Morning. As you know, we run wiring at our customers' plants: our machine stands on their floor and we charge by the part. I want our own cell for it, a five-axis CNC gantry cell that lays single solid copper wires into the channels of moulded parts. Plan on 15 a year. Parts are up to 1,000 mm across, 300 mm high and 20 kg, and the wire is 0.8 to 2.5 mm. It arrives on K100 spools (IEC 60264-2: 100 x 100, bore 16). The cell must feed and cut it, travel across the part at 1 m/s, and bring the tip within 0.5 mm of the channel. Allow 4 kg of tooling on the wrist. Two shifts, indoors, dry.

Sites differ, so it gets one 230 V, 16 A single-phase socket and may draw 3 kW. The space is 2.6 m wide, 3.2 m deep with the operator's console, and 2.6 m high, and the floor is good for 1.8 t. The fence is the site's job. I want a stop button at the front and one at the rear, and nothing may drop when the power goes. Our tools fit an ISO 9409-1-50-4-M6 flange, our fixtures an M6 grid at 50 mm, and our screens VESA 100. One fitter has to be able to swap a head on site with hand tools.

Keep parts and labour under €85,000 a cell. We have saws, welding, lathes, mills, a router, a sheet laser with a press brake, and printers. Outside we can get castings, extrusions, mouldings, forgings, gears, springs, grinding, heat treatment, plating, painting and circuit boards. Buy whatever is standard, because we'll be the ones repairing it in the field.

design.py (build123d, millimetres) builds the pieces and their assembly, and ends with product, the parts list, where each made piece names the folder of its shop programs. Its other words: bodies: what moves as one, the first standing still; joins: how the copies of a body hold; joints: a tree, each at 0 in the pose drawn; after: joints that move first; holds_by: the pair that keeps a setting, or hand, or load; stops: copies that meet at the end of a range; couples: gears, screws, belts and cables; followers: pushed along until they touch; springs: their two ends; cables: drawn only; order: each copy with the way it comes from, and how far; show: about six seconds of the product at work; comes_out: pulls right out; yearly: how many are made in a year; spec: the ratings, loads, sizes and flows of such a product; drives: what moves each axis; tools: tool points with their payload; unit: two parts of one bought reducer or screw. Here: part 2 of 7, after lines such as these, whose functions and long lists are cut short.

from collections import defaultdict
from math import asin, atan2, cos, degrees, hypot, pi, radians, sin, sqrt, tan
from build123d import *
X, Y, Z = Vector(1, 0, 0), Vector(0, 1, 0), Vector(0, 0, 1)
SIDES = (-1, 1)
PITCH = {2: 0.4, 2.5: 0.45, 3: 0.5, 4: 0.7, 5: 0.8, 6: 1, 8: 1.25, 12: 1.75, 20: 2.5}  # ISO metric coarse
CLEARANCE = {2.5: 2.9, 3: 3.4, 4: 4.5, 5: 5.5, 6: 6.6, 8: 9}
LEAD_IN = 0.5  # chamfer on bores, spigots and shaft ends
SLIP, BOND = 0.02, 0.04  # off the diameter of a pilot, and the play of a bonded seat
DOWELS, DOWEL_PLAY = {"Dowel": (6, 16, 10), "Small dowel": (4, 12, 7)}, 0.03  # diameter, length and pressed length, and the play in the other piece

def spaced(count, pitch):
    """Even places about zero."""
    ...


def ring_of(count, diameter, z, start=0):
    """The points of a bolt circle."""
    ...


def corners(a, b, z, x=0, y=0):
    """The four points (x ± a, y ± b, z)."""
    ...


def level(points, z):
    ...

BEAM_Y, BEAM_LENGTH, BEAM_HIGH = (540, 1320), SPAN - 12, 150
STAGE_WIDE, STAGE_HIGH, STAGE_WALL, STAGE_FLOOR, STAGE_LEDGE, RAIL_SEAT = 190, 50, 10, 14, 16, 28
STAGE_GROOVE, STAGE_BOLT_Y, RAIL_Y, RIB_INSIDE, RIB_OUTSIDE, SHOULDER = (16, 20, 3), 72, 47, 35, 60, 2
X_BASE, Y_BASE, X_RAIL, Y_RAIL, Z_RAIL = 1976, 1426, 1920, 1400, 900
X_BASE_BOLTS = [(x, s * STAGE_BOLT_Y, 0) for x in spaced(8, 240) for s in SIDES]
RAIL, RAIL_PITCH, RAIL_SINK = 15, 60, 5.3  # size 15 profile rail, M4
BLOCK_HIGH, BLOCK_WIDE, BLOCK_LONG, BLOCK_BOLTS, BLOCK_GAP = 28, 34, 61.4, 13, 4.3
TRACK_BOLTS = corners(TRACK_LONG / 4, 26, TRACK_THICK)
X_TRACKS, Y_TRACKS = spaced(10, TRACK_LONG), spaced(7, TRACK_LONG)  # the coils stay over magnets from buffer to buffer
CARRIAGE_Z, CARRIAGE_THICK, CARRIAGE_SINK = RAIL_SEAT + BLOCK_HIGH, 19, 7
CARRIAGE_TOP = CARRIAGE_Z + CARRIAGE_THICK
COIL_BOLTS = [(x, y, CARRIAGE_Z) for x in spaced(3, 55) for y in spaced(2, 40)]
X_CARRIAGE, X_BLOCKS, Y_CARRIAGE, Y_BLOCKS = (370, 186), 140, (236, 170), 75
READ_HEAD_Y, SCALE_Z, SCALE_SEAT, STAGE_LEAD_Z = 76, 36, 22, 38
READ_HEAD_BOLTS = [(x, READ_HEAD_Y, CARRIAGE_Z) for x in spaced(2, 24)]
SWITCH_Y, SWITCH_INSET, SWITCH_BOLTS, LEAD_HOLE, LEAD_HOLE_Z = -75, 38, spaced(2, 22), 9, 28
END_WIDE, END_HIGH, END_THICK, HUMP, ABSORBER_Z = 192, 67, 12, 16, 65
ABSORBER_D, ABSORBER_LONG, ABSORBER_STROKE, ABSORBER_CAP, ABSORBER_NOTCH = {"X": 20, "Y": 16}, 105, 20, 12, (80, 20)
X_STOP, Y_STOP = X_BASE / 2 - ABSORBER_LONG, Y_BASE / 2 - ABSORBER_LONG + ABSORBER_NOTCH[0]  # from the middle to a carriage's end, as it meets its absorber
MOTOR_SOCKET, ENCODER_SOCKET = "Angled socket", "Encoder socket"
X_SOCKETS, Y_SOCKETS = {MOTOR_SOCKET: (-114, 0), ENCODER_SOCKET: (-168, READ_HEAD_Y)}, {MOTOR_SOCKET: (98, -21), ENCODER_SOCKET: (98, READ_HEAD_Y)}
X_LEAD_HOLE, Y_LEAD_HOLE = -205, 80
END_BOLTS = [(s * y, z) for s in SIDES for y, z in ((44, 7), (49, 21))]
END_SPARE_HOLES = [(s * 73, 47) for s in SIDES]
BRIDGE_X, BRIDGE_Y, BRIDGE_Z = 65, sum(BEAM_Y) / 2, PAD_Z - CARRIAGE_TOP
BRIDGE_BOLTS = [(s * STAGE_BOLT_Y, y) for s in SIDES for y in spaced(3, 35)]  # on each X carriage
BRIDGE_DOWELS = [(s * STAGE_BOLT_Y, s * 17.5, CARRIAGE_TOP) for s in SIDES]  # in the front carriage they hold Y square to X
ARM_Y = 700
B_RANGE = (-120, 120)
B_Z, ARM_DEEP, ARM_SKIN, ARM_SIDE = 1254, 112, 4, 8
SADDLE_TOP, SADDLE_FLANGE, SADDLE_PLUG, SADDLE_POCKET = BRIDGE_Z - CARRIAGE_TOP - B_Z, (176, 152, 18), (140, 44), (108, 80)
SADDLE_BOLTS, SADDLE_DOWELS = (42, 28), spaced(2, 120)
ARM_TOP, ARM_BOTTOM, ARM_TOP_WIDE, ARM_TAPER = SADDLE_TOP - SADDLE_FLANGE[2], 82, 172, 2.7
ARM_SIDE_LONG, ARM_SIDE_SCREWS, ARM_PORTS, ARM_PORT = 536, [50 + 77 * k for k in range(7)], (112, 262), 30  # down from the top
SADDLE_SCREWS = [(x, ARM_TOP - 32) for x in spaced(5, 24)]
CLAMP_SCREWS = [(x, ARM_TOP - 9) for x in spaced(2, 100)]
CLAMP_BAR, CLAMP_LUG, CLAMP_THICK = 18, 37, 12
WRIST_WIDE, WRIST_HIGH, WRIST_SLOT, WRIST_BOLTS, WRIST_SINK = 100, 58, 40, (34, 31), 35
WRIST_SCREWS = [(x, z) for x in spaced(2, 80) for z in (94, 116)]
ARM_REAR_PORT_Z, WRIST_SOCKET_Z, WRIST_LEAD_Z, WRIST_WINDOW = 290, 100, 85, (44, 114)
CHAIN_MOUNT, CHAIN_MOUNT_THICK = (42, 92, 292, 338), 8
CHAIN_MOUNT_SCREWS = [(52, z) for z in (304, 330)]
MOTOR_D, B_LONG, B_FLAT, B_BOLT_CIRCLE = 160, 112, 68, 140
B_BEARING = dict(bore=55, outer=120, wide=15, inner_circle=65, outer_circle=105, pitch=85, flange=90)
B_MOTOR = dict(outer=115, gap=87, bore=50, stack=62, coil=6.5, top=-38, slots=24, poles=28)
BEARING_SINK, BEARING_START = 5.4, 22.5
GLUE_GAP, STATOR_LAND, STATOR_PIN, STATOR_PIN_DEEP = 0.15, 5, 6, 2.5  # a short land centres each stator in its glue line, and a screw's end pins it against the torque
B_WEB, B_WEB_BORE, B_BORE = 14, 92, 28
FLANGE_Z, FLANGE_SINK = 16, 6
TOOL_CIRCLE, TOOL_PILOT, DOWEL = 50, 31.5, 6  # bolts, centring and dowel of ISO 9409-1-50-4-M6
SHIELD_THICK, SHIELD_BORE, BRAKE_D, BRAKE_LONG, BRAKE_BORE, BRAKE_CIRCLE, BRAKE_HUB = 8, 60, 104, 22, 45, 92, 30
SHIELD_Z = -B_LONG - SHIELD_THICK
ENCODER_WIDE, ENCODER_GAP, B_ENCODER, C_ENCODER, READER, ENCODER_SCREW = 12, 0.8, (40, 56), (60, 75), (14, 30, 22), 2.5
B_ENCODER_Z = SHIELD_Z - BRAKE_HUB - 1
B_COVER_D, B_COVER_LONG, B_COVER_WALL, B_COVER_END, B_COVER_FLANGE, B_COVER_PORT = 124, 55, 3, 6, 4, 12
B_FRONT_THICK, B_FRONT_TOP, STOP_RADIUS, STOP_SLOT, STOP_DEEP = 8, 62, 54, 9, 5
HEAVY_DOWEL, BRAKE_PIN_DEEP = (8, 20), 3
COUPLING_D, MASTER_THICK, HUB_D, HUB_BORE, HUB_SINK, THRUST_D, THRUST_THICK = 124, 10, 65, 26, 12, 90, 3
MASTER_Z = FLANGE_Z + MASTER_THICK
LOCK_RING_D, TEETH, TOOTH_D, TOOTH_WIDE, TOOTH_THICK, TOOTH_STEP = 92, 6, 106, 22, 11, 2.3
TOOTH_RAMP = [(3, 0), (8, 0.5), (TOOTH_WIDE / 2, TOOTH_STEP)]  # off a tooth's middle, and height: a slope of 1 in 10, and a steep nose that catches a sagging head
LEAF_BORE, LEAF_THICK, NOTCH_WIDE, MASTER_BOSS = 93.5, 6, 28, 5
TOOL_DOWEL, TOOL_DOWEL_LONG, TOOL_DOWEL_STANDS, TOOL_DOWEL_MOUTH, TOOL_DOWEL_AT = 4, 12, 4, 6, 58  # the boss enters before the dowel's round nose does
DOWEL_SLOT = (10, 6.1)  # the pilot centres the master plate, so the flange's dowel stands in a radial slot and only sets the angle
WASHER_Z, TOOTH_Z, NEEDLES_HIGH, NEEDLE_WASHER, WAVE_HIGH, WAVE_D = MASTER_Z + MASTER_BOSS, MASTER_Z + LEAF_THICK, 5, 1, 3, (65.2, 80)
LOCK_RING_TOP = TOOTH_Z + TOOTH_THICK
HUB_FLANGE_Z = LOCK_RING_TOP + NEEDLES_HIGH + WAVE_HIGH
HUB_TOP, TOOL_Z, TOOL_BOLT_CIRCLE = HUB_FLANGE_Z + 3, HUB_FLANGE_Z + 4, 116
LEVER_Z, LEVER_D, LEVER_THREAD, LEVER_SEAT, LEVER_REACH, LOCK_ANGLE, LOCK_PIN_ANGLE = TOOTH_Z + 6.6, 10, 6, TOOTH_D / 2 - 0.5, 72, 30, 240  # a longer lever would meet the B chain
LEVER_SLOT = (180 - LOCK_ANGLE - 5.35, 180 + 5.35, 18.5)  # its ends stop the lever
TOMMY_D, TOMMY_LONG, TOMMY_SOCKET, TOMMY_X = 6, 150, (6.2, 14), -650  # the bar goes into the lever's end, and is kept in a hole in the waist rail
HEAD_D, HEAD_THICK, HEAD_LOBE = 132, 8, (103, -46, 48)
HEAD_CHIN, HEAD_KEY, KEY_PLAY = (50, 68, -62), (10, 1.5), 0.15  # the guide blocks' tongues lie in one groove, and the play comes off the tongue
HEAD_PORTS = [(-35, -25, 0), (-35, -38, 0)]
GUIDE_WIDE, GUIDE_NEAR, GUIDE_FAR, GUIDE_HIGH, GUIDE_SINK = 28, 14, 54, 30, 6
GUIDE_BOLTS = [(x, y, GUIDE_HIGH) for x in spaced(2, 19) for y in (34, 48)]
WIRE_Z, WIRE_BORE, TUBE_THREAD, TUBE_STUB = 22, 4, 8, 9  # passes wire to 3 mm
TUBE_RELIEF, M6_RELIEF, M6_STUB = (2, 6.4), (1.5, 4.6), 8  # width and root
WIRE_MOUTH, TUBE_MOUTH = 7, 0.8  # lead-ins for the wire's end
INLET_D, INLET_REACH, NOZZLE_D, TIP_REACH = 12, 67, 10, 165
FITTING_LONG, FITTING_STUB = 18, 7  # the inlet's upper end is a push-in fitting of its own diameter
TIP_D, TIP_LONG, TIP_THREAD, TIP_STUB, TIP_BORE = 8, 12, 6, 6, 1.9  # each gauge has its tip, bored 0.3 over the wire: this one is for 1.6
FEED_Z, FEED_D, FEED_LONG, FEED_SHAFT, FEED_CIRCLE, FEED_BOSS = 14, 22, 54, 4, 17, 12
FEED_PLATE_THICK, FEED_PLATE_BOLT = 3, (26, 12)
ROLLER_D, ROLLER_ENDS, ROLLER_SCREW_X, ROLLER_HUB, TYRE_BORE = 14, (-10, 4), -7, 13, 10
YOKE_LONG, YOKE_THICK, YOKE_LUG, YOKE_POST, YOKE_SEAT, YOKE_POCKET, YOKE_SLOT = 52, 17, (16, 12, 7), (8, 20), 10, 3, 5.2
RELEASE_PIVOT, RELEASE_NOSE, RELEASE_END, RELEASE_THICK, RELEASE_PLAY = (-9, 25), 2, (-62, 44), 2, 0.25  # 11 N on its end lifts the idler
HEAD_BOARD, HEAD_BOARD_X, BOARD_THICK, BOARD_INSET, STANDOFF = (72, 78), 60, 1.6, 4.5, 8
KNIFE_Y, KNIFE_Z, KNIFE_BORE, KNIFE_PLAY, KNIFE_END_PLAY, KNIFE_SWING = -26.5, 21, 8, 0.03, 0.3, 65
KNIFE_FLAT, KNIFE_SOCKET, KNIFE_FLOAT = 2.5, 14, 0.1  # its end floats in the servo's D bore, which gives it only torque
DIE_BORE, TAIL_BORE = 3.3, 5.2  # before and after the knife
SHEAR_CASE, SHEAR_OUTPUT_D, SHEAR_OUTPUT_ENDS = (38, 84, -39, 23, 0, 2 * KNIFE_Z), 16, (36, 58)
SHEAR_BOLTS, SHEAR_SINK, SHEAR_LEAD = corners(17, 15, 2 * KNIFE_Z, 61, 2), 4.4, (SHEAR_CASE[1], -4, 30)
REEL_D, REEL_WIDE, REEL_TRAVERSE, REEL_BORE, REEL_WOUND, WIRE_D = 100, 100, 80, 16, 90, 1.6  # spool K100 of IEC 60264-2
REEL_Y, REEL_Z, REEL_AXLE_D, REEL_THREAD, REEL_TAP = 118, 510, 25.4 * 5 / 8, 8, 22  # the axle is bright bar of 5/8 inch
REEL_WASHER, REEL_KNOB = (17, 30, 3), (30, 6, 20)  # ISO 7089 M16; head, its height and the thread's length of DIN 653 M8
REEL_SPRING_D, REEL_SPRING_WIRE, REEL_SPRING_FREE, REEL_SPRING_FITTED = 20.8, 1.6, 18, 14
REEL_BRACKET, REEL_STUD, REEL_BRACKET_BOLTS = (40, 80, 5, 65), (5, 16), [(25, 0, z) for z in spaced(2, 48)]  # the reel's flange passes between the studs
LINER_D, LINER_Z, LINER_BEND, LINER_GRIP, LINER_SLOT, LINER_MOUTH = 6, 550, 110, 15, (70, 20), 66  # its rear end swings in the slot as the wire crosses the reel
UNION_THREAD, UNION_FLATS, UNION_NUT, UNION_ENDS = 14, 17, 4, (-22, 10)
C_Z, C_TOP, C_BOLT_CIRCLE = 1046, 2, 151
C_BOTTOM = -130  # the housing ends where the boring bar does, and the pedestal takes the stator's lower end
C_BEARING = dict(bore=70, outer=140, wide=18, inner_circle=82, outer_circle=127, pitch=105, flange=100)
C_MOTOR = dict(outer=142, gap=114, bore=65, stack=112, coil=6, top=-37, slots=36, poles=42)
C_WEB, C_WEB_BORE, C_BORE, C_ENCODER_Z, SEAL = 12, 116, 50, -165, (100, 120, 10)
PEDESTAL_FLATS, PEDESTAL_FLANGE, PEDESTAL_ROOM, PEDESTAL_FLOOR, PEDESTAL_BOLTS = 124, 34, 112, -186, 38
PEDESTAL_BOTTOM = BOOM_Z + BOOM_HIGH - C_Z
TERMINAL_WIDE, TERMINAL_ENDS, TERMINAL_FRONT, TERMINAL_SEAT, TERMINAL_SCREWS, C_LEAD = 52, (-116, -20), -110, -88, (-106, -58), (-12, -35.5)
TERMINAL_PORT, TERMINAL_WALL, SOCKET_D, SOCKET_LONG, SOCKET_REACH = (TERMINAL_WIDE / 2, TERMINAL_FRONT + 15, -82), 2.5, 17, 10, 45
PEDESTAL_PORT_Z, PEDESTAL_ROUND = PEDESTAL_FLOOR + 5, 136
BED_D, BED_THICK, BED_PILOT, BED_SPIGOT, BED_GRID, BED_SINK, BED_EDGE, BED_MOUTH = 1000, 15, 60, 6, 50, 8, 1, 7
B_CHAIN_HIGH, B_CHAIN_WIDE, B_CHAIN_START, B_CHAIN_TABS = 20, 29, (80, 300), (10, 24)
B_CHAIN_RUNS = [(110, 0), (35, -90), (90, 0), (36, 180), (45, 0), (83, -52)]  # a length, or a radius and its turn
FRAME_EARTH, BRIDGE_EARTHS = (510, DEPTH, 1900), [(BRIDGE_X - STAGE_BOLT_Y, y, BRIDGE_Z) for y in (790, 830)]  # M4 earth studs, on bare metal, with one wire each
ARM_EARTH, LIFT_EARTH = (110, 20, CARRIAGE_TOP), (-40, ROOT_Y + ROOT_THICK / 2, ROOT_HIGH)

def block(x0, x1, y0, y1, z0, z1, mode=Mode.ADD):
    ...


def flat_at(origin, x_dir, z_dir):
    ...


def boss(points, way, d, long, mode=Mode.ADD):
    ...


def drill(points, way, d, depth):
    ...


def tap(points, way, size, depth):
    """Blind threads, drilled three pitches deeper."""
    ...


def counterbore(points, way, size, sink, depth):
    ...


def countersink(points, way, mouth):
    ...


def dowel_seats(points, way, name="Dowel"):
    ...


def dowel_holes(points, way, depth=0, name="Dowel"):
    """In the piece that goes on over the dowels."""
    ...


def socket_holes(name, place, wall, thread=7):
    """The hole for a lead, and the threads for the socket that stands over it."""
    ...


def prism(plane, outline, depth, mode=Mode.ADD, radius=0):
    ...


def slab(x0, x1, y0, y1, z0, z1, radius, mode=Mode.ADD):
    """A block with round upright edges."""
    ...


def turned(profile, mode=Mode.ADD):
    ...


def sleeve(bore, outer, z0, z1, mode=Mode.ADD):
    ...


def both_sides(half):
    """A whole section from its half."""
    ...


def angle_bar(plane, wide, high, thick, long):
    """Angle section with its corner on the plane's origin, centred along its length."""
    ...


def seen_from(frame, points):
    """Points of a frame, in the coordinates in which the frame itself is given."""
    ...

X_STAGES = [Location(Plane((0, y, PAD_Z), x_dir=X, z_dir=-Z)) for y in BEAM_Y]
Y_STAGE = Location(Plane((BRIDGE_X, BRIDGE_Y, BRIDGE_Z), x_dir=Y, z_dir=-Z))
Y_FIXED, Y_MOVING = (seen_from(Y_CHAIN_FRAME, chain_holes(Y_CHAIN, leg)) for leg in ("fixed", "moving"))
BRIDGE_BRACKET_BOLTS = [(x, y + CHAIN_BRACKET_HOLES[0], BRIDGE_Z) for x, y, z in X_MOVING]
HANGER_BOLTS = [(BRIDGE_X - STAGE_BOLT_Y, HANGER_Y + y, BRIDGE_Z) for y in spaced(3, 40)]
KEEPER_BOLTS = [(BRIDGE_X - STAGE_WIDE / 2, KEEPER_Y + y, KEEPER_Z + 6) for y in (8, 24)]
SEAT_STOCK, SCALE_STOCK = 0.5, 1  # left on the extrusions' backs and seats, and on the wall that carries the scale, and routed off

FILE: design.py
def stage_section(stock=0, on_wall=0):
    half, (low, high, deep), edge, wall = STAGE_WIDE / 2, STAGE_GROOVE, RAIL_Y + RAIL / 2 - stock, STAGE_WIDE / 2 - STAGE_WALL
    scale_seat = [(wall - on_wall, STAGE_HIGH)] if on_wall else [(wall, STAGE_HIGH), (wall, SCALE_SEAT), (wall - SCALE_STOCK, SCALE_SEAT)]
    return both_sides([(half, -stock), (half, low), (half - deep, low), (half - deep, high), (half, high), (half, STAGE_HIGH), *scale_seat,
                       (wall - SCALE_STOCK, STAGE_LEDGE), (RIB_OUTSIDE, STAGE_LEDGE), (RIB_OUTSIDE, RAIL_SEAT + SHOULDER), (edge, RAIL_SEAT + SHOULDER),
                       (edge, RAIL_SEAT + stock), (RIB_INSIDE, RAIL_SEAT + stock), (RIB_INSIDE, STAGE_FLOOR)])


def rail_bolts(long, y, z):
    return [(x, s * y, z) for x in spaced(long // RAIL_PITCH, RAIL_PITCH) for s in SIDES]


def track_bolts(tracks, z):
    return [(at + x, y, z) for at in tracks for x, y, _ in TRACK_BOLTS]


def switch_places(stop):
    return [(s * (stop - SWITCH_INSET), SWITCH_Y, STAGE_LEDGE) for s in SIDES]


def switch_bolts(places):
    return [(x + a, y, z) for x, y, z in places for a in SWITCH_BOLTS]


def stage_base(long, rail_long, tracks, stop, lead_hole):
    prism(Plane.YZ.offset(-long / 2), stage_section(), long)
    tap(rail_bolts(rail_long, RAIL_Y, RAIL_SEAT), -Z, 4, 9)
    tap(track_bolts(tracks, STAGE_FLOOR), -Z, 4, 9)
    tap(switch_bolts(switch_places(stop)), -Z, 3, 8)
    drill([(lead_hole, -STAGE_WIDE / 2, LEAD_HOLE_Z)], Y, LEAD_HOLE, STAGE_WALL)
    for s in SIDES:
        tap([(s * long / 2, y, z) for y, z in END_BOLTS], -s * X, 6, 15)


def make_x_base():
    with BuildPart() as base:
        stage_base(X_BASE, X_RAIL, X_TRACKS, X_STOP, X_LEAD_HOLE)
        drill(X_BASE_BOLTS, Z, 6, STAGE_LEDGE)
    return base.part


def make_y_base():
    with BuildPart() as base:
        stage_base(Y_BASE, Y_RAIL, Y_TRACKS, Y_STOP, Y_LEAD_HOLE)
        drill([(at - BRIDGE_Y + y, x, 0) for at in BEAM_Y for x, y in BRIDGE_BOLTS], Z, CLEARANCE[6], STAGE_LEDGE)
        tap(seen_from(Y_STAGE.inverse(), BRIDGE_BRACKET_BOLTS + HANGER_BOLTS), Z, 5, 9)
        tap(seen_from(Y_STAGE.inverse(), BRIDGE_EARTHS), Z, 4, 9)
        dowel_holes(seen_from(Y_STAGE.inverse() * X_STAGES[0] * Pos(BRIDGE_X, 0, 0), BRIDGE_DOWELS), Z)
        drill(seen_from(Y_STAGE.inverse(), KEEPER_BOLTS), Y, 4, STAGE_WALL)
    return base.part


def make_end_plate():
    """It lies flat: x across the stage, y from the stage's seat, z outward."""
    with BuildPart() as plate:
        with BuildSketch() as outline:
            Polygon(*both_sides([(END_WIDE / 2, 0), (END_WIDE / 2, END_HIGH - 2), (HUMP / 2, END_HIGH + 2)]), align=None)
            with Locations((0, ABSORBER_Z)):
                Circle(HUMP)
            fillet(outline.vertices().filter_by(lambda v: abs(v.X) < 2 * HUMP and v.Y < END_HIGH + 3), 10)
        extrude(amount=END_THICK)
        drill(level(END_BOLTS + [(0, ABSORBER_Z)], END_THICK), -Z, CLEARANCE[6], END_THICK)
        drill(level(END_SPARE_HOLES, END_THICK), -Z, 6, END_THICK)
    return plate.part


def block_places(blocks, y, z, x=0):
    return corners(blocks, y, z, x)


def block_bolts(blocks, y, z):
    return [p for a, b, _ in block_places(blocks, y, z) for p in corners(BLOCK_BOLTS, BLOCK_BOLTS, z, a, b)]


def carriage_holes(blocks, sockets):
    for name, at in sockets.items():
        socket_holes(name, Pos(*at, CARRIAGE_TOP), CARRIAGE_THICK)
    counterbore(block_bolts(blocks, RAIL_Y, CARRIAGE_TOP), -Z, 4, CARRIAGE_SINK, CARRIAGE_THICK)
    counterbore(level(COIL_BOLTS, CARRIAGE_TOP), -Z, 5, CARRIAGE_SINK, CARRIAGE_THICK)
    counterbore(level(READ_HEAD_BOLTS, CARRIAGE_TOP), -Z, 3, CARRIAGE_SINK, CARRIAGE_THICK)


def make_x_carriage():
    long, wide = X_CARRIAGE
    with BuildPart() as carriage:
        slab(-long / 2, long / 2, -wide / 2, wide / 2, CARRIAGE_Z, CARRIAGE_TOP, 3)
        carriage_holes(X_BLOCKS, X_SOCKETS)
        dowel_seats(BRIDGE_DOWELS, -Z)
        tap(level(BRIDGE_BOLTS, CARRIAGE_TOP), -Z, 6, 12)
    return carriage.part


def make_y_carriage():
    long, wide = Y_CARRIAGE
    holes = seen_from((Y_STAGE * Pos(ARM_Y - BRIDGE_Y, 0, 0)).inverse(), Y_MOVING)
    near, far, lug = holes[0][0] - 12, holes[1][0] + 12, holes[0][1]
    notch = [(long / 2, -ABSORBER_NOTCH[1] / 2), *[(long / 2 - ABSORBER_NOTCH[0], y) for y in spaced(2, ABSORBER_NOTCH[1])], (long / 2, ABSORBER_NOTCH[1] / 2)]
    with BuildPart() as carriage:  # the lug carries the Y chain's moving end, and the shock absorbers reach into the notches
        prism(Plane.XY.offset(CARRIAGE_Z), [(-long / 2, -wide / 2), (near, -wide / 2), (near, lug), (far, lug), (far, -wide / 2), (long / 2, -wide / 2), *notch, (long / 2, wide / 2), (-long / 2, wide / 2),
                                            *[(-x, -y) for x, y in notch]], CARRIAGE_THICK, radius=6.2)
        carriage_holes(Y_BLOCKS, Y_SOCKETS)
        dowel_seats([(0, y, CARRIAGE_TOP) for y in SADDLE_DOWELS], -Z)
        tap(corners(*reversed(SADDLE_BOLTS), CARRIAGE_TOP), -Z, 6, 13.5)
        tap(holes, Y, 5, 10)
        tap([ARM_EARTH], -Z, 4, 9)
    return carriage.part


def arm_edge(down, inset=0):
    """The point (x, z) so far down the arm's right edge, and so far in from it."""
    a = radians(ARM_TAPER)
    return ARM_TOP_WIDE / 2 - down * sin(a) - inset * cos(a), ARM_TOP - down * cos(a) + inset * sin(a)


ARM_EDGE_SCREWS = [(s * x, z) for x, z in (arm_edge(down, ARM_SIDE / 2) for down in ARM_SIDE_SCREWS) for s in SIDES]
ARM_BACK, REEL_SEAT = flat_at((0, ARM_DEEP / 2, 0), -X, Y), REEL_WIDE / 2 + REEL_WASHER[2]
REEL_CORNER = Pos(-REEL_SEAT - REEL_BRACKET[2], ARM_DEEP / 2 + ARM_SKIN, REEL_Z)
REEL_STUDS = level(seen_from(ARM_BACK.inverse() * REEL_CORNER, REEL_BRACKET_BOLTS), 0)


def arm_plate():
    prism(Plane.XY, both_sides([(ARM_TOP_WIDE / 2 - (ARM_TOP - ARM_BOTTOM) * tan(radians(ARM_TAPER)), ARM_BOTTOM), arm_edge(0)]), ARM_SKIN)
    drill(level(ARM_EDGE_SCREWS, 0), Z, CLEARANCE[3], ARM_SKIN)
    drill(level(SADDLE_SCREWS + WRIST_SCREWS, 0), Z, CLEARANCE[5], ARM_SKIN)


def make_arm_front():
    with BuildPart() as plate:
        arm_plate()
        drill(level(CLAMP_SCREWS, 0), Z, CLEARANCE[5], ARM_SKIN)
        drill(level(CHAIN_MOUNT_SCREWS, 0), Z, 4, ARM_SKIN)
        drill([(0, LINER_Z, 0)], Z, UNION_THREAD + 0.5, ARM_SKIN)
    return plate.part


def make_arm_back():
    with BuildPart() as plate:
        arm_plate()
        drill([(0, ARM_REAR_PORT_Z, 0)], Z, ARM_PORT, ARM_SKIN)
        slab(-WRIST_WINDOW[0] / 2, WRIST_WINDOW[0] / 2, 0, WRIST_WINDOW[1], 0, ARM_SKIN, 4, Mode.SUBTRACT)  # for the B motor's socket
        drill(REEL_STUDS, Z, REEL_STUD[0], ARM_SKIN)
        with BuildSketch(), Locations((0, LINER_Z)):
            SlotOverall(*LINER_SLOT)
        extrude(amount=ARM_SKIN, mode=Mode.SUBTRACT)
    return plate.part


def make_arm_side():
    """x runs down the arm from its top."""
    with BuildPart() as plate:
        block(2, ARM_SIDE_LONG, -ARM_DEEP / 2, ARM_DEEP / 2, 0, ARM_SIDE)
        drill([(x, 0, 0) for x in ARM_PORTS], Z, ARM_PORT, ARM_SIDE)
        for s in SIDES:
            tap([(x, s * ARM_DEEP / 2, ARM_SIDE / 2) for x in ARM_SIDE_SCREWS], -s * Y, 3, 8)
    return plate.part


def make_arm_saddle():
    (wide, deep, _), (plug, drop), (pocket_x, pocket_y) = SADDLE_FLANGE, SADDLE_PLUG, SADDLE_POCKET
    with BuildPart() as saddle:
        slab(-wide / 2, wide / 2, -deep / 2, deep / 2, ARM_TOP, SADDLE_TOP, 3)
        slab(-plug / 2, plug / 2, -ARM_DEEP / 2, ARM_DEEP / 2, ARM_TOP - drop, ARM_TOP, 3)
        slab(-pocket_x / 2, pocket_x / 2, -pocket_y / 2, pocket_y / 2, ARM_TOP - drop, ARM_TOP, 10, Mode.SUBTRACT)
        drill(corners(*SADDLE_BOLTS, ARM_TOP), Z, CLEARANCE[6], SADDLE_FLANGE[2])
        dowel_holes([(x, 0, SADDLE_TOP) for x in SADDLE_DOWELS], -Z)
        for s in SIDES:
            tap([(x, s * ARM_DEEP / 2, z) for x, z in SADDLE_SCREWS + (CLAMP_SCREWS if s < 0 else [])], -s * Y, 5, 10.5)
        tap([(x, -deep / 2, (ARM_TOP + SADDLE_TOP) / 2) for x in spaced(4, 34)], Y, 6, 9)  # for a lamp or a camera
    return saddle.part


def make_arm_clamp():
    half = SADDLE_FLANGE[0] / 2
    with BuildPart() as clamp:
        prism(Plane.XY, both_sides([(half - CLAMP_BAR, ARM_TOP - CLAMP_BAR), (half - CLAMP_BAR, ARM_TOP - CLAMP_LUG), (half, ARM_TOP - CLAMP_LUG), (half, ARM_TOP - 0.5)]), CLAMP_THICK, radius=3)
        drill(level(CLAMP_SCREWS, 0), Z, CLEARANCE[5], CLAMP_THICK)
    return clamp.part


WRIST_SOCKET, WRIST_DOWELS = flat_at((0, ARM_DEEP / 2, WRIST_SOCKET_Z), -X, Y), [(s * WRIST_BOLTS[0], 0, B_FLAT) for s in SIDES]


def make_wrist_block():
    top = B_FLAT + WRIST_HIGH
    with BuildPart() as wrist:
        slab(-WRIST_WIDE / 2, WRIST_WIDE / 2, -ARM_DEEP / 2, ARM_DEEP / 2, B_FLAT, top, 2)
        slab(-WRIST_SLOT / 2, WRIST_SLOT / 2, 16 - ARM_DEEP / 2, ARM_DEEP / 2 - 12, B_FLAT, top, 12, Mode.SUBTRACT)  # the motor's lead comes up here
        socket_holes(MOTOR_SOCKET, WRIST_SOCKET, 13)
        drill([(0, ARM_DEEP / 2, WRIST_LEAD_Z)], -Y, 4.5, 13)  # the brake's lead
        dowel_holes(WRIST_DOWELS, Z)
        counterbore(corners(*WRIST_BOLTS, top), -Z, 6, WRIST_SINK, WRIST_HIGH)
        for s in SIDES:
            tap([(x, s * ARM_DEEP / 2, z) for x, z in WRIST_SCREWS], -s * Y, 5, 10.5)
    return wrist.part


B_CHAIN_FIXED = [(B_CHAIN_START[0], B_CHAIN_START[1] + a) for a in B_CHAIN_TABS]


def make_chain_mount():
    with BuildPart() as mount:
        slab(*CHAIN_MOUNT, 0, CHAIN_MOUNT_THICK, 5)
        drill(level(CHAIN_MOUNT_SCREWS, 0), Z, CLEARANCE[4], CHAIN_MOUNT_THICK)
        drill(level(B_CHAIN_FIXED, 0), Z, 4, CHAIN_MOUNT_THICK)
    return mount.part


# ======== Reel holder
REEL_AXLE_LONG = 2 * REEL_SEAT + REEL_SPRING_FITTED
REEL_AXLE_PROFILE = [(0, REEL_AXLE_LONG), (REEL_AXLE_D / 2, REEL_AXLE_LONG, LEAD_IN), (REEL_AXLE_D / 2, 0, LEAD_IN), (0, 0)]


def make_reel_bracket():
    """Its foot lies along x on the arm's back, and its leg carries the axle."""
    thick = REEL_BRACKET[2]
    with BuildPart() as bracket:
        angle_bar(Plane.XY, *REEL_BRACKET)
        drill(REEL_BRACKET_BOLTS, Y, CLEARANCE[5], thick)
        drill([(0, REEL_Y - REEL_CORNER.position.Y, 0)], X, CLEARANCE[REEL_THREAD], thick)
    return bracket.part


def make_reel_axle():
    with BuildPart() as axle:
        turned(REEL_AXLE_PROFILE)
        tap([(0, 0, 0)], Z, REEL_THREAD, REEL_TAP)
        tap([(0, 0, REEL_AXLE_LONG)], -Z, REEL_THREAD, REEL_TAP)
    return axle.part


def make_reel_spring():
    with BuildPart() as spring:
        sleeve(REEL_SPRING_D - 2 * REEL_SPRING_WIRE, REEL_SPRING_D, 0, REEL_SPRING_FITTED)
    return spring.part


# ======== B and C motors
def bearing_bolts(bearing, ring, z):
    return ring_of(8, bearing[ring + "_circle"], z, BEARING_START)


def reader_place(encoder):
    """From the axis to the middle of a ring encoder's read head."""
    return encoder[1] / 2 + ENCODER_GAP + READER[0] / 2


def reader_bolts(encoder, z):
    return [(reader_place(encoder), y, z) for y in spaced(2, 20)]


def housing_profile(bearing, motor, web, web_bore, top, bottom):
    """Bearing seat, web, room for the windings and the stator's seat, from the top."""
    seat, room, land, stator = bearing["outer"] / 2, motor["outer"] / 2 - 2, (motor["outer"] + BOND) / 2, motor["outer"] / 2 + GLUE_GAP
    floor = -bearing["wide"]
    return [(seat, top, LEAD_IN), (MOTOR_D / 2, top, LEAD_IN), (MOTOR_D / 2, bottom, LEAD_IN), (stator, bottom, LEAD_IN), (stator, motor["top"] - STATOR_LAND - 1), (land, motor["top"] - STATOR_LAND),
            (land, motor["top"]), (room, motor["top"]), (room, floor - web), (web_bore / 2, floor - web), (web_bore / 2, floor, LEAD_IN), (seat, floor)]


def stator_pin(motor, y):
    """The point so far from the axis on the line of the screw that pins a stator."""
    return 0, y, motor["top"] - motor["stack"] / 2


def shaft_steps(bearing, motor):
    """From the flange down to the rotor's seat: the flange bears on the inner ring only."""
    land, journal, seat = bearing["pitch"] / 2 - 4.5, (bearing["bore"] - SLIP) / 2, (motor["bore"] - BOND) / 2
    return [(bearing["flange"] / 2, FLANGE_Z, LEAD_IN), (bearing["flange"] / 2, 1), (land, 1), (land, 0), (journal, 0), (journal, -bearing["wide"] - 1), (journal - 0.5, -bearing["wide"] - 3),
            (journal - 0.5, motor["top"] + 2), (seat, motor["top"] + 2), (seat, motor["top"] - motor["stack"] - 2, LEAD_IN)]


B_HOUSING_PROFILE = housing_profile(B_BEARING, B_MOTOR, B_WEB, B_WEB_BORE, 0, -B_LONG)
C_HOUSING_PROFILE = housing_profile(C_BEARING, C_MOTOR, C_WEB, C_WEB_BORE, C_TOP, C_BOTTOM)
B_ROTOR_END, C_ROTOR_END = (m["top"] - m["stack"] - 2 for m in (B_MOTOR, C_MOTOR))
B_SHAFT_PROFILE = [(TOOL_PILOT / 2, FLANGE_Z, LEAD_IN), *shaft_steps(B_BEARING, B_MOTOR), ((BRAKE_BORE - SLIP) / 2, B_ROTOR_END), ((BRAKE_BORE - SLIP) / 2, B_ENCODER_Z, LEAD_IN),
                   ((B_ENCODER[0] - SLIP) / 2, B_ENCODER_Z), ((B_ENCODER[0] - SLIP) / 2, B_ENCODER_Z - ENCODER_WIDE, LEAD_IN), (B_BORE / 2, B_ENCODER_Z - ENCODER_WIDE, LEAD_IN),
                   (B_BORE / 2, FLANGE_Z - 7), (TOOL_PILOT / 2, FLANGE_Z - 7)]
C_SHAFT_PROFILE = [(C_BORE / 2, FLANGE_Z + BED_SPIGOT, LEAD_IN), ((BED_PILOT - SLIP) / 2, FLANGE_Z + BED_SPIGOT, LEAD_IN), ((BED_PILOT - SLIP) / 2, FLANGE_Z), *shaft_steps(C_BEARING, C_MOTOR),
                   (C_ENCODER[0] / 2 + 1.5, C_ROTOR_END), (C_ENCODER[0] / 2 + 1.5, C_ENCODER_Z), ((C_ENCODER[0] - SLIP) / 2, C_ENCODER_Z),
                   ((C_ENCODER[0] - SLIP) / 2, C_ENCODER_Z - ENCODER_WIDE, LEAD_IN), (C_BORE / 2, C_ENCODER_Z - ENCODER_WIDE, LEAD_IN)]
B_SHIELD_PROFILE = [(SHIELD_BORE / 2, 2 - B_LONG, LEAD_IN), (B_MOTOR["outer"] / 2 + GLUE_GAP - SLIP, 2 - B_LONG, LEAD_IN), (B_MOTOR["outer"] / 2 + GLUE_GAP - SLIP, -B_LONG), (MOTOR_D / 2, -B_LONG, LEAD_IN),
                    (MOTOR_D / 2, SHIELD_Z, LEAD_IN), (SHIELD_BORE / 2, SHIELD_Z, LEAD_IN)]
B_COVER_PROFILE = [(B_COVER_D / 2 - B_COVER_WALL, 0, LEAD_IN), (MOTOR_D / 2, 0, LEAD_IN), (MOTOR_D / 2, -B_COVER_FLANGE, LEAD_IN), (B_COVER_D / 2, -B_COVER_FLANGE), (B_COVER_D / 2, -B_COVER_LONG, 1),
                   (B_BORE / 2, -B_COVER_LONG, LEAD_IN), (B_BORE / 2, B_COVER_END - B_COVER_LONG), (B_COVER_D / 2 - B_COVER_WALL, B_COVER_END - B_COVER_LONG)]
SEAL_RING_PROFILE = [(SEAL[1] / 2, C_TOP + SEAL[2], LEAD_IN), (MOTOR_D / 2, C_TOP + SEAL[2], LEAD_IN), (MOTOR_D / 2, C_TOP, LEAD_IN), ((C_BEARING["outer"] - 2 * SLIP) / 2, C_TOP),
                     ((C_BEARING["outer"] - 2 * SLIP) / 2, 0.2, LEAD_IN), (SEAL[0] / 2 + 4, 0.2), (SEAL[0] / 2 + 4, C_TOP), (SEAL[1] / 2, C_TOP)]
PEDESTAL_STEP = C_MOTOR["top"] - C_MOTOR["stack"] - 0.1  # it stands under the stator's iron
PEDESTAL_CUP = C_MOTOR["top"] - C_MOTOR["stack"] - C_MOTOR["coil"] - 2
PEDESTAL_PROFILE = [(PEDESTAL_ROOM / 2, PEDESTAL_CUP, LEAD_IN), (C_MOTOR["outer"] / 2 - 2, PEDESTAL_CUP), (C_MOTOR["outer"] / 2 - 2, PEDESTAL_STEP), ((C_MOTOR["outer"] + BOND) / 2, PEDESTAL_STEP),
                    ((C_MOTOR["outer"] + BOND) / 2, C_BOTTOM, LEAD_IN), (MOTOR_D / 2, C_BOTTOM, LEAD_IN),
                    (MOTOR_D / 2, C_BOTTOM - PEDESTAL_FLANGE, LEAD_IN), (PEDESTAL_ROUND / 2, C_BOTTOM - PEDESTAL_FLANGE), (PEDESTAL_ROUND / 2, PEDESTAL_BOTTOM), (C_BORE / 2, PEDESTAL_BOTTOM, LEAD_IN),
                    (C_BORE / 2, PEDESTAL_FLOOR), (PEDESTAL_ROOM / 2, PEDESTAL_FLOOR)]
B_TOP_BOLTS = [(x, B_FLAT, y - B_LONG / 2) for x, y, _ in corners(*WRIST_BOLTS, 0)]
B_DOWELS = [(x, B_FLAT, -B_LONG / 2) for x, _, _ in WRIST_DOWELS]
B_LEAD_Z = B_MOTOR["top"] + 4
B_BRAKE_PORT, B_COVER_SOCKET = (0, BRAKE_CIRCLE / 2, -B_COVER_LONG), flat_at((reader_place(B_ENCODER), 0, -B_COVER_LONG), -X, -Z)

PEDESTAL_SOCKET, PEDESTAL_DOWELS = flat_at((0, PEDESTAL_FLATS / 2, PEDESTAL_PORT_Z), Z, Y), [(0, s * PEDESTAL_BOLTS, PEDESTAL_BOTTOM) for s in SIDES]
BED_DOWEL, *BED_BOLTS = ring_of(8, C_BEARING["inner_circle"], FLANGE_Z)
TOOL_BOLTS = ring_of(4, TOOL_CIRCLE, FLANGE_Z, 45)
BRAKE_Z = SHIELD_Z - BRAKE_LONG
BRAKE_SCREW_Z = BRAKE_Z - 4


def make_b_housing():
    with BuildPart() as housing:
        turned(B_HOUSING_PROFILE)
        block(-MOTOR_D / 2, MOTOR_D / 2, B_FLAT, MOTOR_D, -B_LONG, 0, Mode.SUBTRACT)
        drill(bearing_bolts(B_BEARING, "outer", -B_BEARING["wide"]), -Z, 5, B_WEB)
        tap(ring_of(4, B_BOLT_CIRCLE, 0, 45), -Z, 4, 10)
        tap(ring_of(4, B_BOLT_CIRCLE, -B_LONG, 45), Z, 4, 10)
        tap(B_TOP_BOLTS, -Y, 6, 14)
        dowel_seats(B_DOWELS, -Y)
        drill([(0, B_FLAT, B_LEAD_Z)], -Y, 8, B_FLAT - B_WEB_BORE / 2 - 8)
        drill([stator_pin(B_MOTOR, B_FLAT)], -Y, STATOR_PIN, B_FLAT - B_MOTOR["outer"] / 2 + 1)
    return housing.part


def make_b_shaft():
    with BuildPart() as shaft:
        turned(B_SHAFT_PROFILE)
        counterbore(bearing_bolts(B_BEARING, "inner", FLANGE_Z), -Z, 5, FLANGE_SINK, FLANGE_Z)
        tap(TOOL_BOLTS, -Z, 6, 10.5)
        drill([(TOOL_CIRCLE / 2, 0, FLANGE_Z)], -Z, DOWEL, 8)
        drill([(0, BRAKE_BORE / 2, BRAKE_SCREW_Z)], -Y, 4.1, BRAKE_PIN_DEEP)  # the brake hub's screw stands in it as a pin
    return shaft.part


def make_b_shield():
    with BuildPart() as shield:
        turned(B_SHIELD_PROFILE)
        drill(ring_of(4, B_BOLT_CIRCLE, SHIELD_Z, 45), Z, CLEARANCE[4], SHIELD_THICK)
        drill(ring_of(3, BRAKE_CIRCLE, SHIELD_Z, 60), Z, 4, SHIELD_THICK + 2)
    return shield.part


def make_b_cover():
    with BuildPart() as cover:
        turned(B_COVER_PROFILE)
        drill(ring_of(4, B_BOLT_CIRCLE, 0, 45), -Z, CLEARANCE[4], B_COVER_FLANGE)
        drill([B_BRAKE_PORT], Z, B_COVER_PORT, B_COVER_END)
        socket_holes(ENCODER_SOCKET, B_COVER_SOCKET, B_COVER_END)
    return cover.part


def make_b_front_plate():
    """Its bore makes a labyrinth round the flange, and the ends of its groove are the hard stops."""
    half, swing = MOTOR_D / 2, B_RANGE[1] + 3
    with BuildPart() as plate:
        with BuildSketch() as outline:
            Circle(half)
            Rectangle(MOTOR_D, half, align=(Align.CENTER, Align.MIN))
            with Locations((0, B_FRONT_TOP)):
                Rectangle(2 * MOTOR_D, half, align=(Align.CENTER, Align.MIN), mode=Mode.SUBTRACT)
            fillet(outline.vertices().group_by(Axis.Y)[-1], 4)
            Circle(B_BEARING["flange"] / 2 + 0.5, mode=Mode.SUBTRACT)
        extrude(amount=B_FRONT_THICK)
        with BuildSketch(Plane.XY.offset(B_FRONT_THICK)):
            SlotArc(Edge.make_circle(STOP_RADIUS, start_angle=270 - swing, end_angle=270 + swing), STOP_SLOT)
        extrude(amount=-STOP_DEEP, mode=Mode.SUBTRACT)
        drill(ring_of(4, B_BOLT_CIRCLE, B_FRONT_THICK, 45), -Z, CLEARANCE[4], B_FRONT_THICK)
    return plate.part


def make_c_housing():
    with BuildPart() as housing:
        turned(C_HOUSING_PROFILE)
        drill(bearing_bolts(C_BEARING, "outer", -C_BEARING["wide"]), -Z, 5, C_WEB)
        tap(ring_of(6, C_BOLT_CIRCLE, C_TOP), -Z, 4, 8)
        tap(ring_of(6, C_BOLT_CIRCLE, C_BOTTOM), Z, 4, 12.5)
        drill([(C_LEAD[0], -MOTOR_D / 2, C_LEAD[1])], Y, LEAD_HOLE, 15)
        drill([stator_pin(C_MOTOR, MOTOR_D / 2)], -Y, STATOR_PIN, (MOTOR_D - C_MOTOR["outer"]) / 2 + 1)
        tap([(0, -MOTOR_D / 2, z) for z in TERMINAL_SCREWS], Y, 3, 5.5)
    return housing.part


def make_c_shaft():
    with BuildPart() as shaft:
        turned(C_SHAFT_PROFILE)
        counterbore(bearing_bolts(C_BEARING, "inner", FLANGE_Z), -Z, 5, FLANGE_SINK, FLANGE_Z)
        tap(BED_BOLTS, -Z, 6, 10.5)
        dowel_seats([BED_DOWEL], -Z)
    return shaft.part


def make_seal_ring():
    with BuildPart() as ring:
        turned(SEAL_RING_PROFILE)
        drill(ring_of(6, C_BOLT_CIRCLE, C_TOP + SEAL[2]), -Z, CLEARANCE[4], SEAL[2])
    return ring.part


def make_pedestal():
    with BuildPart() as pedestal:
        turned(PEDESTAL_PROFILE)
        with BuildSketch(Plane.XY.offset(PEDESTAL_BOTTOM)):
            Circle(MOTOR_D / 2)
            RegularPolygon(PEDESTAL_FLATS / 2, 8, major_radius=False, rotation=22.5, mode=Mode.SUBTRACT)
        extrude(amount=C_BOTTOM - PEDESTAL_FLANGE - PEDESTAL_BOTTOM, mode=Mode.SUBTRACT)
        drill(ring_of(6, C_BOLT_CIRCLE, C_BOTTOM), -Z, CLEARANCE[4], PEDESTAL_FLANGE)
        tap(corners(PEDESTAL_BOLTS, PEDESTAL_BOLTS, PEDESTAL_BOTTOM), Z, 8, 15)
        tap(reader_bolts(C_ENCODER, PEDESTAL_FLOOR), -Z, 3, 9.5)
        socket_holes(ENCODER_SOCKET, PEDESTAL_SOCKET, 9)
        dowel_seats(PEDESTAL_DOWELS, Z)
    return pedestal.part


def make_terminal_cover():
    half, (low, high), wall = TERMINAL_WIDE / 2, TERMINAL_ENDS, TERMINAL_WALL
    with BuildPart() as cover:
        block(-half, half, TERMINAL_FRONT, -MOTOR_D / 2 + 10, low, high)
        fillet(cover.edges().group_by(Axis.Y)[0], 2)
        block(wall - half, half - wall, TERMINAL_FRONT + wall, 0, low + wall, high - wall, Mode.SUBTRACT)
        boss([(0, TERMINAL_FRONT + 1, z) for z in TERMINAL_SCREWS], Y, 10, 33)
        drill([(0, 0, 0)], -Z, MOTOR_D, -C_BOTTOM)
        counterbore([(0, TERMINAL_FRONT, z) for z in TERMINAL_SCREWS], Y, 3, TERMINAL_SEAT - TERMINAL_FRONT, 38)
        drill([TERMINAL_PORT], -X, SOCKET_D + 0.5, wall)
    return cover.part


BED_LINES = spaced(BED_D // BED_GRID - 1, BED_GRID)
BED_HOLES = [(x, y, BED_THICK) for k, y in enumerate(BED_LINES) for x in BED_LINES[::(-1) ** k] if BED_PILOT < hypot(x, y) < BED_D / 2 - 20]


def make_bed():
    with BuildPart() as bed:
        turned([(BED_PILOT / 2, 0, LEAD_IN), (BED_D / 2, 0, LEAD_IN), (BED_D / 2, BED_THICK, BED_EDGE), (BED_PILOT / 2, BED_THICK, LEAD_IN)])
        counterbore(level(BED_BOLTS, BED_THICK), -Z, 6, BED_SINK, BED_THICK)
        dowel_holes(level([BED_DOWEL], 0), Z, BED_THICK)
        tap(BED_HOLES, -Z, 6, 9)
        countersink(BED_HOLES, -Z, BED_MOUTH)
    return bed.part


# ======== Tool coupling
def threaded_stub(size, long, relief, root):
    return [(root / 2, 0), (root / 2, -relief), (size / 2, -relief), (size / 2, -long, 0.7 * PITCH[size])]


MASTER_PROFILE = [(HUB_D / 2, WASHER_Z, 0.3), (LEAF_BORE / 2 - SLIP, WASHER_Z, LEAD_IN), (LEAF_BORE / 2 - SLIP, MASTER_Z), (COUPLING_D / 2, MASTER_Z, LEAD_IN), (COUPLING_D / 2, FLANGE_Z, LEAD_IN),
                  ((TOOL_PILOT - SLIP) / 2, FLANGE_Z), ((TOOL_PILOT - SLIP) / 2, FLANGE_Z - 5, LEAD_IN), (HUB_BORE / 2, FLANGE_Z - 5, LEAD_IN), (HUB_BORE / 2, MASTER_Z - 2), (HUB_D / 2, MASTER_Z - 2)]
HUB_PROFILE = [(HUB_BORE / 2, HUB_TOP, LEAD_IN), (THRUST_D / 2, HUB_TOP, LEAD_IN), (THRUST_D / 2, HUB_FLANGE_Z), (HUB_D / 2 - SLIP, HUB_FLANGE_Z), (HUB_D / 2 - SLIP, MASTER_Z - 2, LEAD_IN), (HUB_BORE / 2, MASTER_Z - 2, LEAD_IN)]
LOCK_RING_PROFILE = [(HUB_D / 2 + SLIP, LOCK_RING_TOP, LEAD_IN), (TOOTH_D / 2, LOCK_RING_TOP), (TOOTH_D / 2, TOOTH_Z), (LEAF_BORE / 2 + 1, TOOTH_Z), (LEAF_BORE / 2 - 0.2, TOOTH_Z + TOOTH_STEP),
                     (HUB_D / 2 + SLIP, TOOTH_Z + TOOTH_STEP, LEAD_IN)]
LEAF_RING_PROFILE = [(TOOTH_D / 2 + 1, TOOL_Z), (COUPLING_D / 2, TOOL_Z), (COUPLING_D / 2, MASTER_Z), (LEAF_BORE / 2, MASTER_Z, LEAD_IN), (LEAF_BORE / 2, TOOTH_Z), (TOOTH_D / 2 + 1, TOOTH_Z)]
LEVER_LONG = LEVER_REACH - LEVER_SEAT
LEVER_PROFILE = [(0, LEVER_LONG - TOMMY_SOCKET[1]), (TOMMY_SOCKET[0] / 2, LEVER_LONG - TOMMY_SOCKET[1]), (TOMMY_SOCKET[0] / 2, LEVER_LONG, LEAD_IN), (LEVER_D / 2, LEVER_LONG, LEAD_IN), (LEVER_D / 2, 0),
                 *threaded_stub(LEVER_THREAD, M6_STUB, *M6_RELIEF), (0, -M6_STUB)]
HEAD_DOWELS = ring_of(2, TOOL_BOLT_CIRCLE, TOOL_Z, 45)
LOCK_PIN_WAY = -Vector(cos(radians(LOCK_PIN_ANGLE)), sin(radians(LOCK_PIN_ANGLE)), 0)


def make_master_plate():
    with BuildPart() as master:
        turned(MASTER_PROFILE)
        drill(TOOL_BOLTS, Z, CLEARANCE[6], MASTER_THICK)
        for at, d in (((0, -STOP_RADIUS), HEAVY_DOWEL[0]), ((TOOL_DOWEL_AT, 0), TOOL_DOWEL)):
            drill(level([at], FLANGE_Z), Z, d, MASTER_THICK)
        with BuildSketch(Plane.XY.offset(FLANGE_Z)):
            with Locations((TOOL_CIRCLE / 2, 0)):
                SlotOverall(*DOWEL_SLOT)
        extrude(amount=MASTER_THICK, mode=Mode.SUBTRACT)
    return master.part


def make_coupling_hub():
    with BuildPart() as hub:
        turned(HUB_PROFILE)
        counterbore(level(TOOL_BOLTS, HUB_TOP), -Z, 6, HUB_SINK, HUB_TOP - FLANGE_Z)
    return hub.part


def make_lock_ring():
    with BuildPart() as ring:
        turned(LOCK_RING_PROFILE)
        with BuildSketch(Plane.XY.offset(TOOTH_Z)) as outline:
            with PolarLocations(TOOTH_D / 2, TEETH):
                Rectangle(TOOTH_D / 2, TOOTH_WIDE)
            Circle(LOCK_RING_D / 2 + 0.3)
            fillet(outline.vertices().filter_by(lambda v: hypot(v.X, v.Y) < TOOTH_D / 2), 3.2)
        extrude(amount=TOOTH_THICK, mode=Mode.INTERSECT)
        block(-TOOTH_D, -LEVER_SEAT, -TOOTH_WIDE, TOOTH_WIDE, TOOTH_Z, LOCK_RING_TOP, Mode.SUBTRACT)  # the flat under the lever's shoulder
        ramp = [*[(y, TOOTH_Z + z) for y, z in TOOTH_RAMP], (TOOTH_WIDE, TOOTH_Z + TOOTH_STEP), (TOOTH_WIDE, TOOTH_Z - 1), (TOOTH_RAMP[0][0], TOOTH_Z - 1)]
        for k in range(TEETH):
            prism(Plane.YZ.rotated((0, 0, k * 360 / TEETH)).offset(THRUST_D / 2 - 5), ramp, TOOTH_WIDE, Mode.SUBTRACT)
        tap([(-LEVER_SEAT, 0, LEVER_Z)], X, LEVER_THREAD, M6_STUB + 2)
        drill([LOCK_PIN_WAY * -TOOTH_D / 2 + Z * LEVER_Z], LOCK_PIN_WAY, CLEARANCE[4], 4)
    return ring.part


def make_leaf_ring():
    first, last, slot_high = LEVER_SLOT
    with BuildPart() as ring:
        turned(LEAF_RING_PROFILE)
        with BuildSketch(Plane.XY.offset(MASTER_Z)) as notches:
            with PolarLocations(TOOTH_D / 2, TEETH, start_angle=LOCK_ANGLE):
                Rectangle(TOOTH_D / 4, NOTCH_WIDE)
            Circle(TOOTH_D / 2 + 1, mode=Mode.INTERSECT)
            fillet(notches.vertices().filter_by(lambda v: hypot(v.X, v.Y) > TOOTH_D / 2), 2.6)
        extrude(amount=LEAF_THICK, mode=Mode.SUBTRACT)
        prism(Plane.XY.offset(MASTER_Z), [(0, 0), *[(COUPLING_D * cos(radians(a)), COUPLING_D * sin(radians(a))) for a in (first, last)]], slot_high, Mode.SUBTRACT)
        tap(ring_of(TEETH, TOOL_BOLT_CIRCLE, TOOL_Z, 15), -Z, 4, 9.5)
        drill([LOCK_PIN_WAY * -COUPLING_D / 2 + Z * LEVER_Z], LOCK_PIN_WAY, 4, 9)
        drill([(TOOL_DOWEL_AT, 0, MASTER_Z)], Z, TOOL_DOWEL + DOWEL_PLAY, LEAF_THICK)
        countersink([(TOOL_DOWEL_AT, 0, MASTER_Z)], Z, TOOL_DOWEL_MOUTH)
        dowel_seats(HEAD_DOWELS, -Z, "Small dowel")
    return ring.part


def make_lock_lever():
    with BuildPart() as lever:
        turned(LEVER_PROFILE)
    return lever.part


# ======== Wire head
def along_runs(start, heading, runs, distance):
    """The place and heading so far along a path of straights and bends."""
    (x, y), turn_of = start, lambda r, turn: r * radians(abs(turn)) if turn else r
    for k, (size, turn) in enumerate(runs):
        step = distance if k == len(runs) - 1 and not turn else min(distance, turn_of(size, turn))
        if turn:
            r, after = size * turn / abs(turn), heading + degrees(step / size) * turn / abs(turn)
            x, y, heading = x + r * (sin(radians(after)) - sin(radians(heading))), y - r * (cos(radians(after)) - cos(radians(heading))), after
        else:
            x, y = x + step * cos(radians(heading)), y + step * sin(radians(heading))
        distance -= step
    return Location((x, y, 0), (0, 0, heading))


def run_length(runs):
    return sum(size * radians(abs(turn)) if turn else size for size, turn in runs)


def board_holes(size, z, x=0, y=0):
    return corners(size[0] / 2 - BOARD_INSET, size[1] / 2 - BOARD_INSET, z, x, y)


def half_turned(points):
    """These points, and the same turned half round about z."""
    return list(points) + [(-x, -y, z) for x, y, z in points]


def tube_profile(d, end):
    """A wire tube with its threaded stub below z = 0; end runs from the bore round its other end."""
    return [*end, (d / 2, 0), *threaded_stub(TUBE_THREAD, TUBE_STUB, *TUBE_RELIEF), (WIRE_BORE / 2, -TUBE_STUB, TUBE_MOUTH)]


B_CHAIN_END = along_runs(B_CHAIN_START, -90, B_CHAIN_RUNS, run_length(B_CHAIN_RUNS))
B_CHAIN_MOVING = seen_from(B_CHAIN_END, [(a, 0, 0) for a in B_CHAIN_TABS])
NOZZLE_LONG, TIP_TAP = TIP_REACH - TIP_LONG - GUIDE_FAR, TIP_STUB + 2
INLET_LONG, FITTING_TAP = INLET_REACH - FITTING_LONG, FITTING_STUB + 2
INLET_PROFILE = tube_profile(INLET_D, [(WIRE_BORE / 2, INLET_LONG), (INLET_D / 2, INLET_LONG, LEAD_IN)])
NOZZLE_PROFILE = tube_profile(NOZZLE_D, [(WIRE_BORE / 2, NOZZLE_LONG), (TIP_D / 2, NOZZLE_LONG), (NOZZLE_D / 2, NOZZLE_LONG - 4)])
TIP_PROFILE = [(TIP_BORE / 2, TIP_LONG, 0.2), (TIP_D / 4, TIP_LONG), (TIP_D / 2, TIP_LONG / 2), (TIP_D / 2, 0), *threaded_stub(TIP_THREAD, TIP_STUB, *M6_RELIEF), (TIP_BORE / 2, -TIP_STUB, (WIRE_BORE - TIP_BORE) / 2)]
ROLLER_PROFILE = [(FEED_SHAFT / 2, ROLLER_ENDS[1]), ((TYRE_BORE - BOND) / 2, ROLLER_ENDS[1], LEAD_IN), ((TYRE_BORE - BOND) / 2, -ROLLER_ENDS[1]), (ROLLER_HUB / 2, -ROLLER_ENDS[1]),
                  (ROLLER_HUB / 2, ROLLER_ENDS[0], LEAD_IN), (FEED_SHAFT / 2, ROLLER_ENDS[0])]
RELEASE_SCREW = (RELEASE_PIVOT[0], GUIDE_NEAR, RELEASE_PIVOT[1])
YOKE_POSTS = half_turned([(*YOKE_POST, GUIDE_HIGH)])
FEED_SCREWS = [(0, y, FEED_Z) for y in spaced(2, FEED_CIRCLE)]
KNIFE_D, KNIFE_TANG_D, KNIFE_STEP = KNIFE_BORE - KNIFE_PLAY, KNIFE_BORE - 2 * KNIFE_FLOAT, SHEAR_OUTPUT_ENDS[0] - 2
KNIFE_ENDS = (KNIFE_END_PLAY - GUIDE_WIDE / 2, SHEAR_OUTPUT_ENDS[0] + KNIFE_SOCKET - KNIFE_END_PLAY)  # between the feed plate and the floor of the servo's bore


def knife_profile(d):
    left, right = KNIFE_ENDS
    return [(0, right), (KNIFE_TANG_D / 2, right, LEAD_IN), (KNIFE_TANG_D / 2, KNIFE_STEP), (d / 2, KNIFE_STEP), (d / 2, left, LEAD_IN + (d - KNIFE_D) / 2), (0, left)]


def make_head_plate():
    (reach, low, high), (near, far, chin) = HEAD_LOBE, HEAD_CHIN
    with BuildPart() as plate:
        with BuildSketch() as outline:
            with Locations((reach / 2, (low + high) / 2)):
                RectangleRounded(reach, high - low, 6)
            Circle(HEAD_D / 2)
            Polygon((0, chin), (near, chin), (far, low), (0, low), align=None)
            fillet(outline.vertices().filter_by(lambda v: 0 < v.X < far + 1), 8)
        extrude(amount=-HEAD_THICK)
        block(-HEAD_KEY[0] / 2, HEAD_KEY[0] / 2, -HEAD_D, HEAD_D, -HEAD_KEY[1], 0, Mode.SUBTRACT)
        dowel_holes(level(HEAD_DOWELS, 0), -Z, HEAD_THICK, "Small dowel")
        counterbore(ring_of(TEETH, TOOL_BOLT_CIRCLE, 0, 15), -Z, 4, 4.4, HEAD_THICK)
        drill(B_CHAIN_MOVING, -Z, CLEARANCE[4], HEAD_THICK)
        drill(level(half_turned(GUIDE_BOLTS), 0) + board_holes(HEAD_BOARD, 0, HEAD_BOARD_X), -Z, 3, HEAD_THICK)
        drill(HEAD_PORTS, -Z, 8.5, HEAD_THICK)
        drill(level(SHEAR_BOLTS, 0), -Z, 4, HEAD_THICK)
    return plate.part


def guide_body(bore, deep):
    """What the two blocks share. The wire's bore starts at the roller's end."""
    block(-GUIDE_WIDE / 2, GUIDE_WIDE / 2, GUIDE_NEAR, GUIDE_FAR, 0, GUIDE_HIGH)
    block((KEY_PLAY - HEAD_KEY[0]) / 2, (HEAD_KEY[0] - KEY_PLAY) / 2, GUIDE_NEAR, GUIDE_FAR, 0.3 - HEAD_KEY[1], 0)
    counterbore(GUIDE_BOLTS, -Z, 3, GUIDE_SINK, GUIDE_HIGH)
    tap([YOKE_POSTS[0]], -Z, 3, 8)
    drill([(0, GUIDE_NEAR, WIRE_Z)], Y, bore, deep)
    countersink([(0, GUIDE_NEAR, WIRE_Z)], Y, WIRE_MOUTH)
    tap([(0, GUIDE_FAR, WIRE_Z)], -Y, TUBE_THREAD, TUBE_STUB + 2)
    for s in SIDES:
        tap([(s * GUIDE_WIDE / 2, *FEED_PLATE_BOLT)], -s * X, 3, 8)


def make_guide_block():
    with BuildPart() as guide:
        guide_body(WIRE_BORE + 0.1, GUIDE_FAR - GUIDE_NEAR)
        tap([RELEASE_SCREW], Y, 3, 8.5)
    return guide.part


def make_shear_block():
    """The lower block, which stands turned half round. The die is the edge at which the wire's bore meets the knife's."""
    with BuildPart() as shear:
        guide_body(DIE_BORE, -KNIFE_Y - GUIDE_NEAR)
        drill([(0, GUIDE_FAR, WIRE_Z)], -Y, TAIL_BORE, GUIDE_FAR + KNIFE_Y)
        drill([(GUIDE_WIDE / 2, -KNIFE_Y, KNIFE_Z)], -X, KNIFE_BORE, GUIDE_WIDE)
    return shear.part
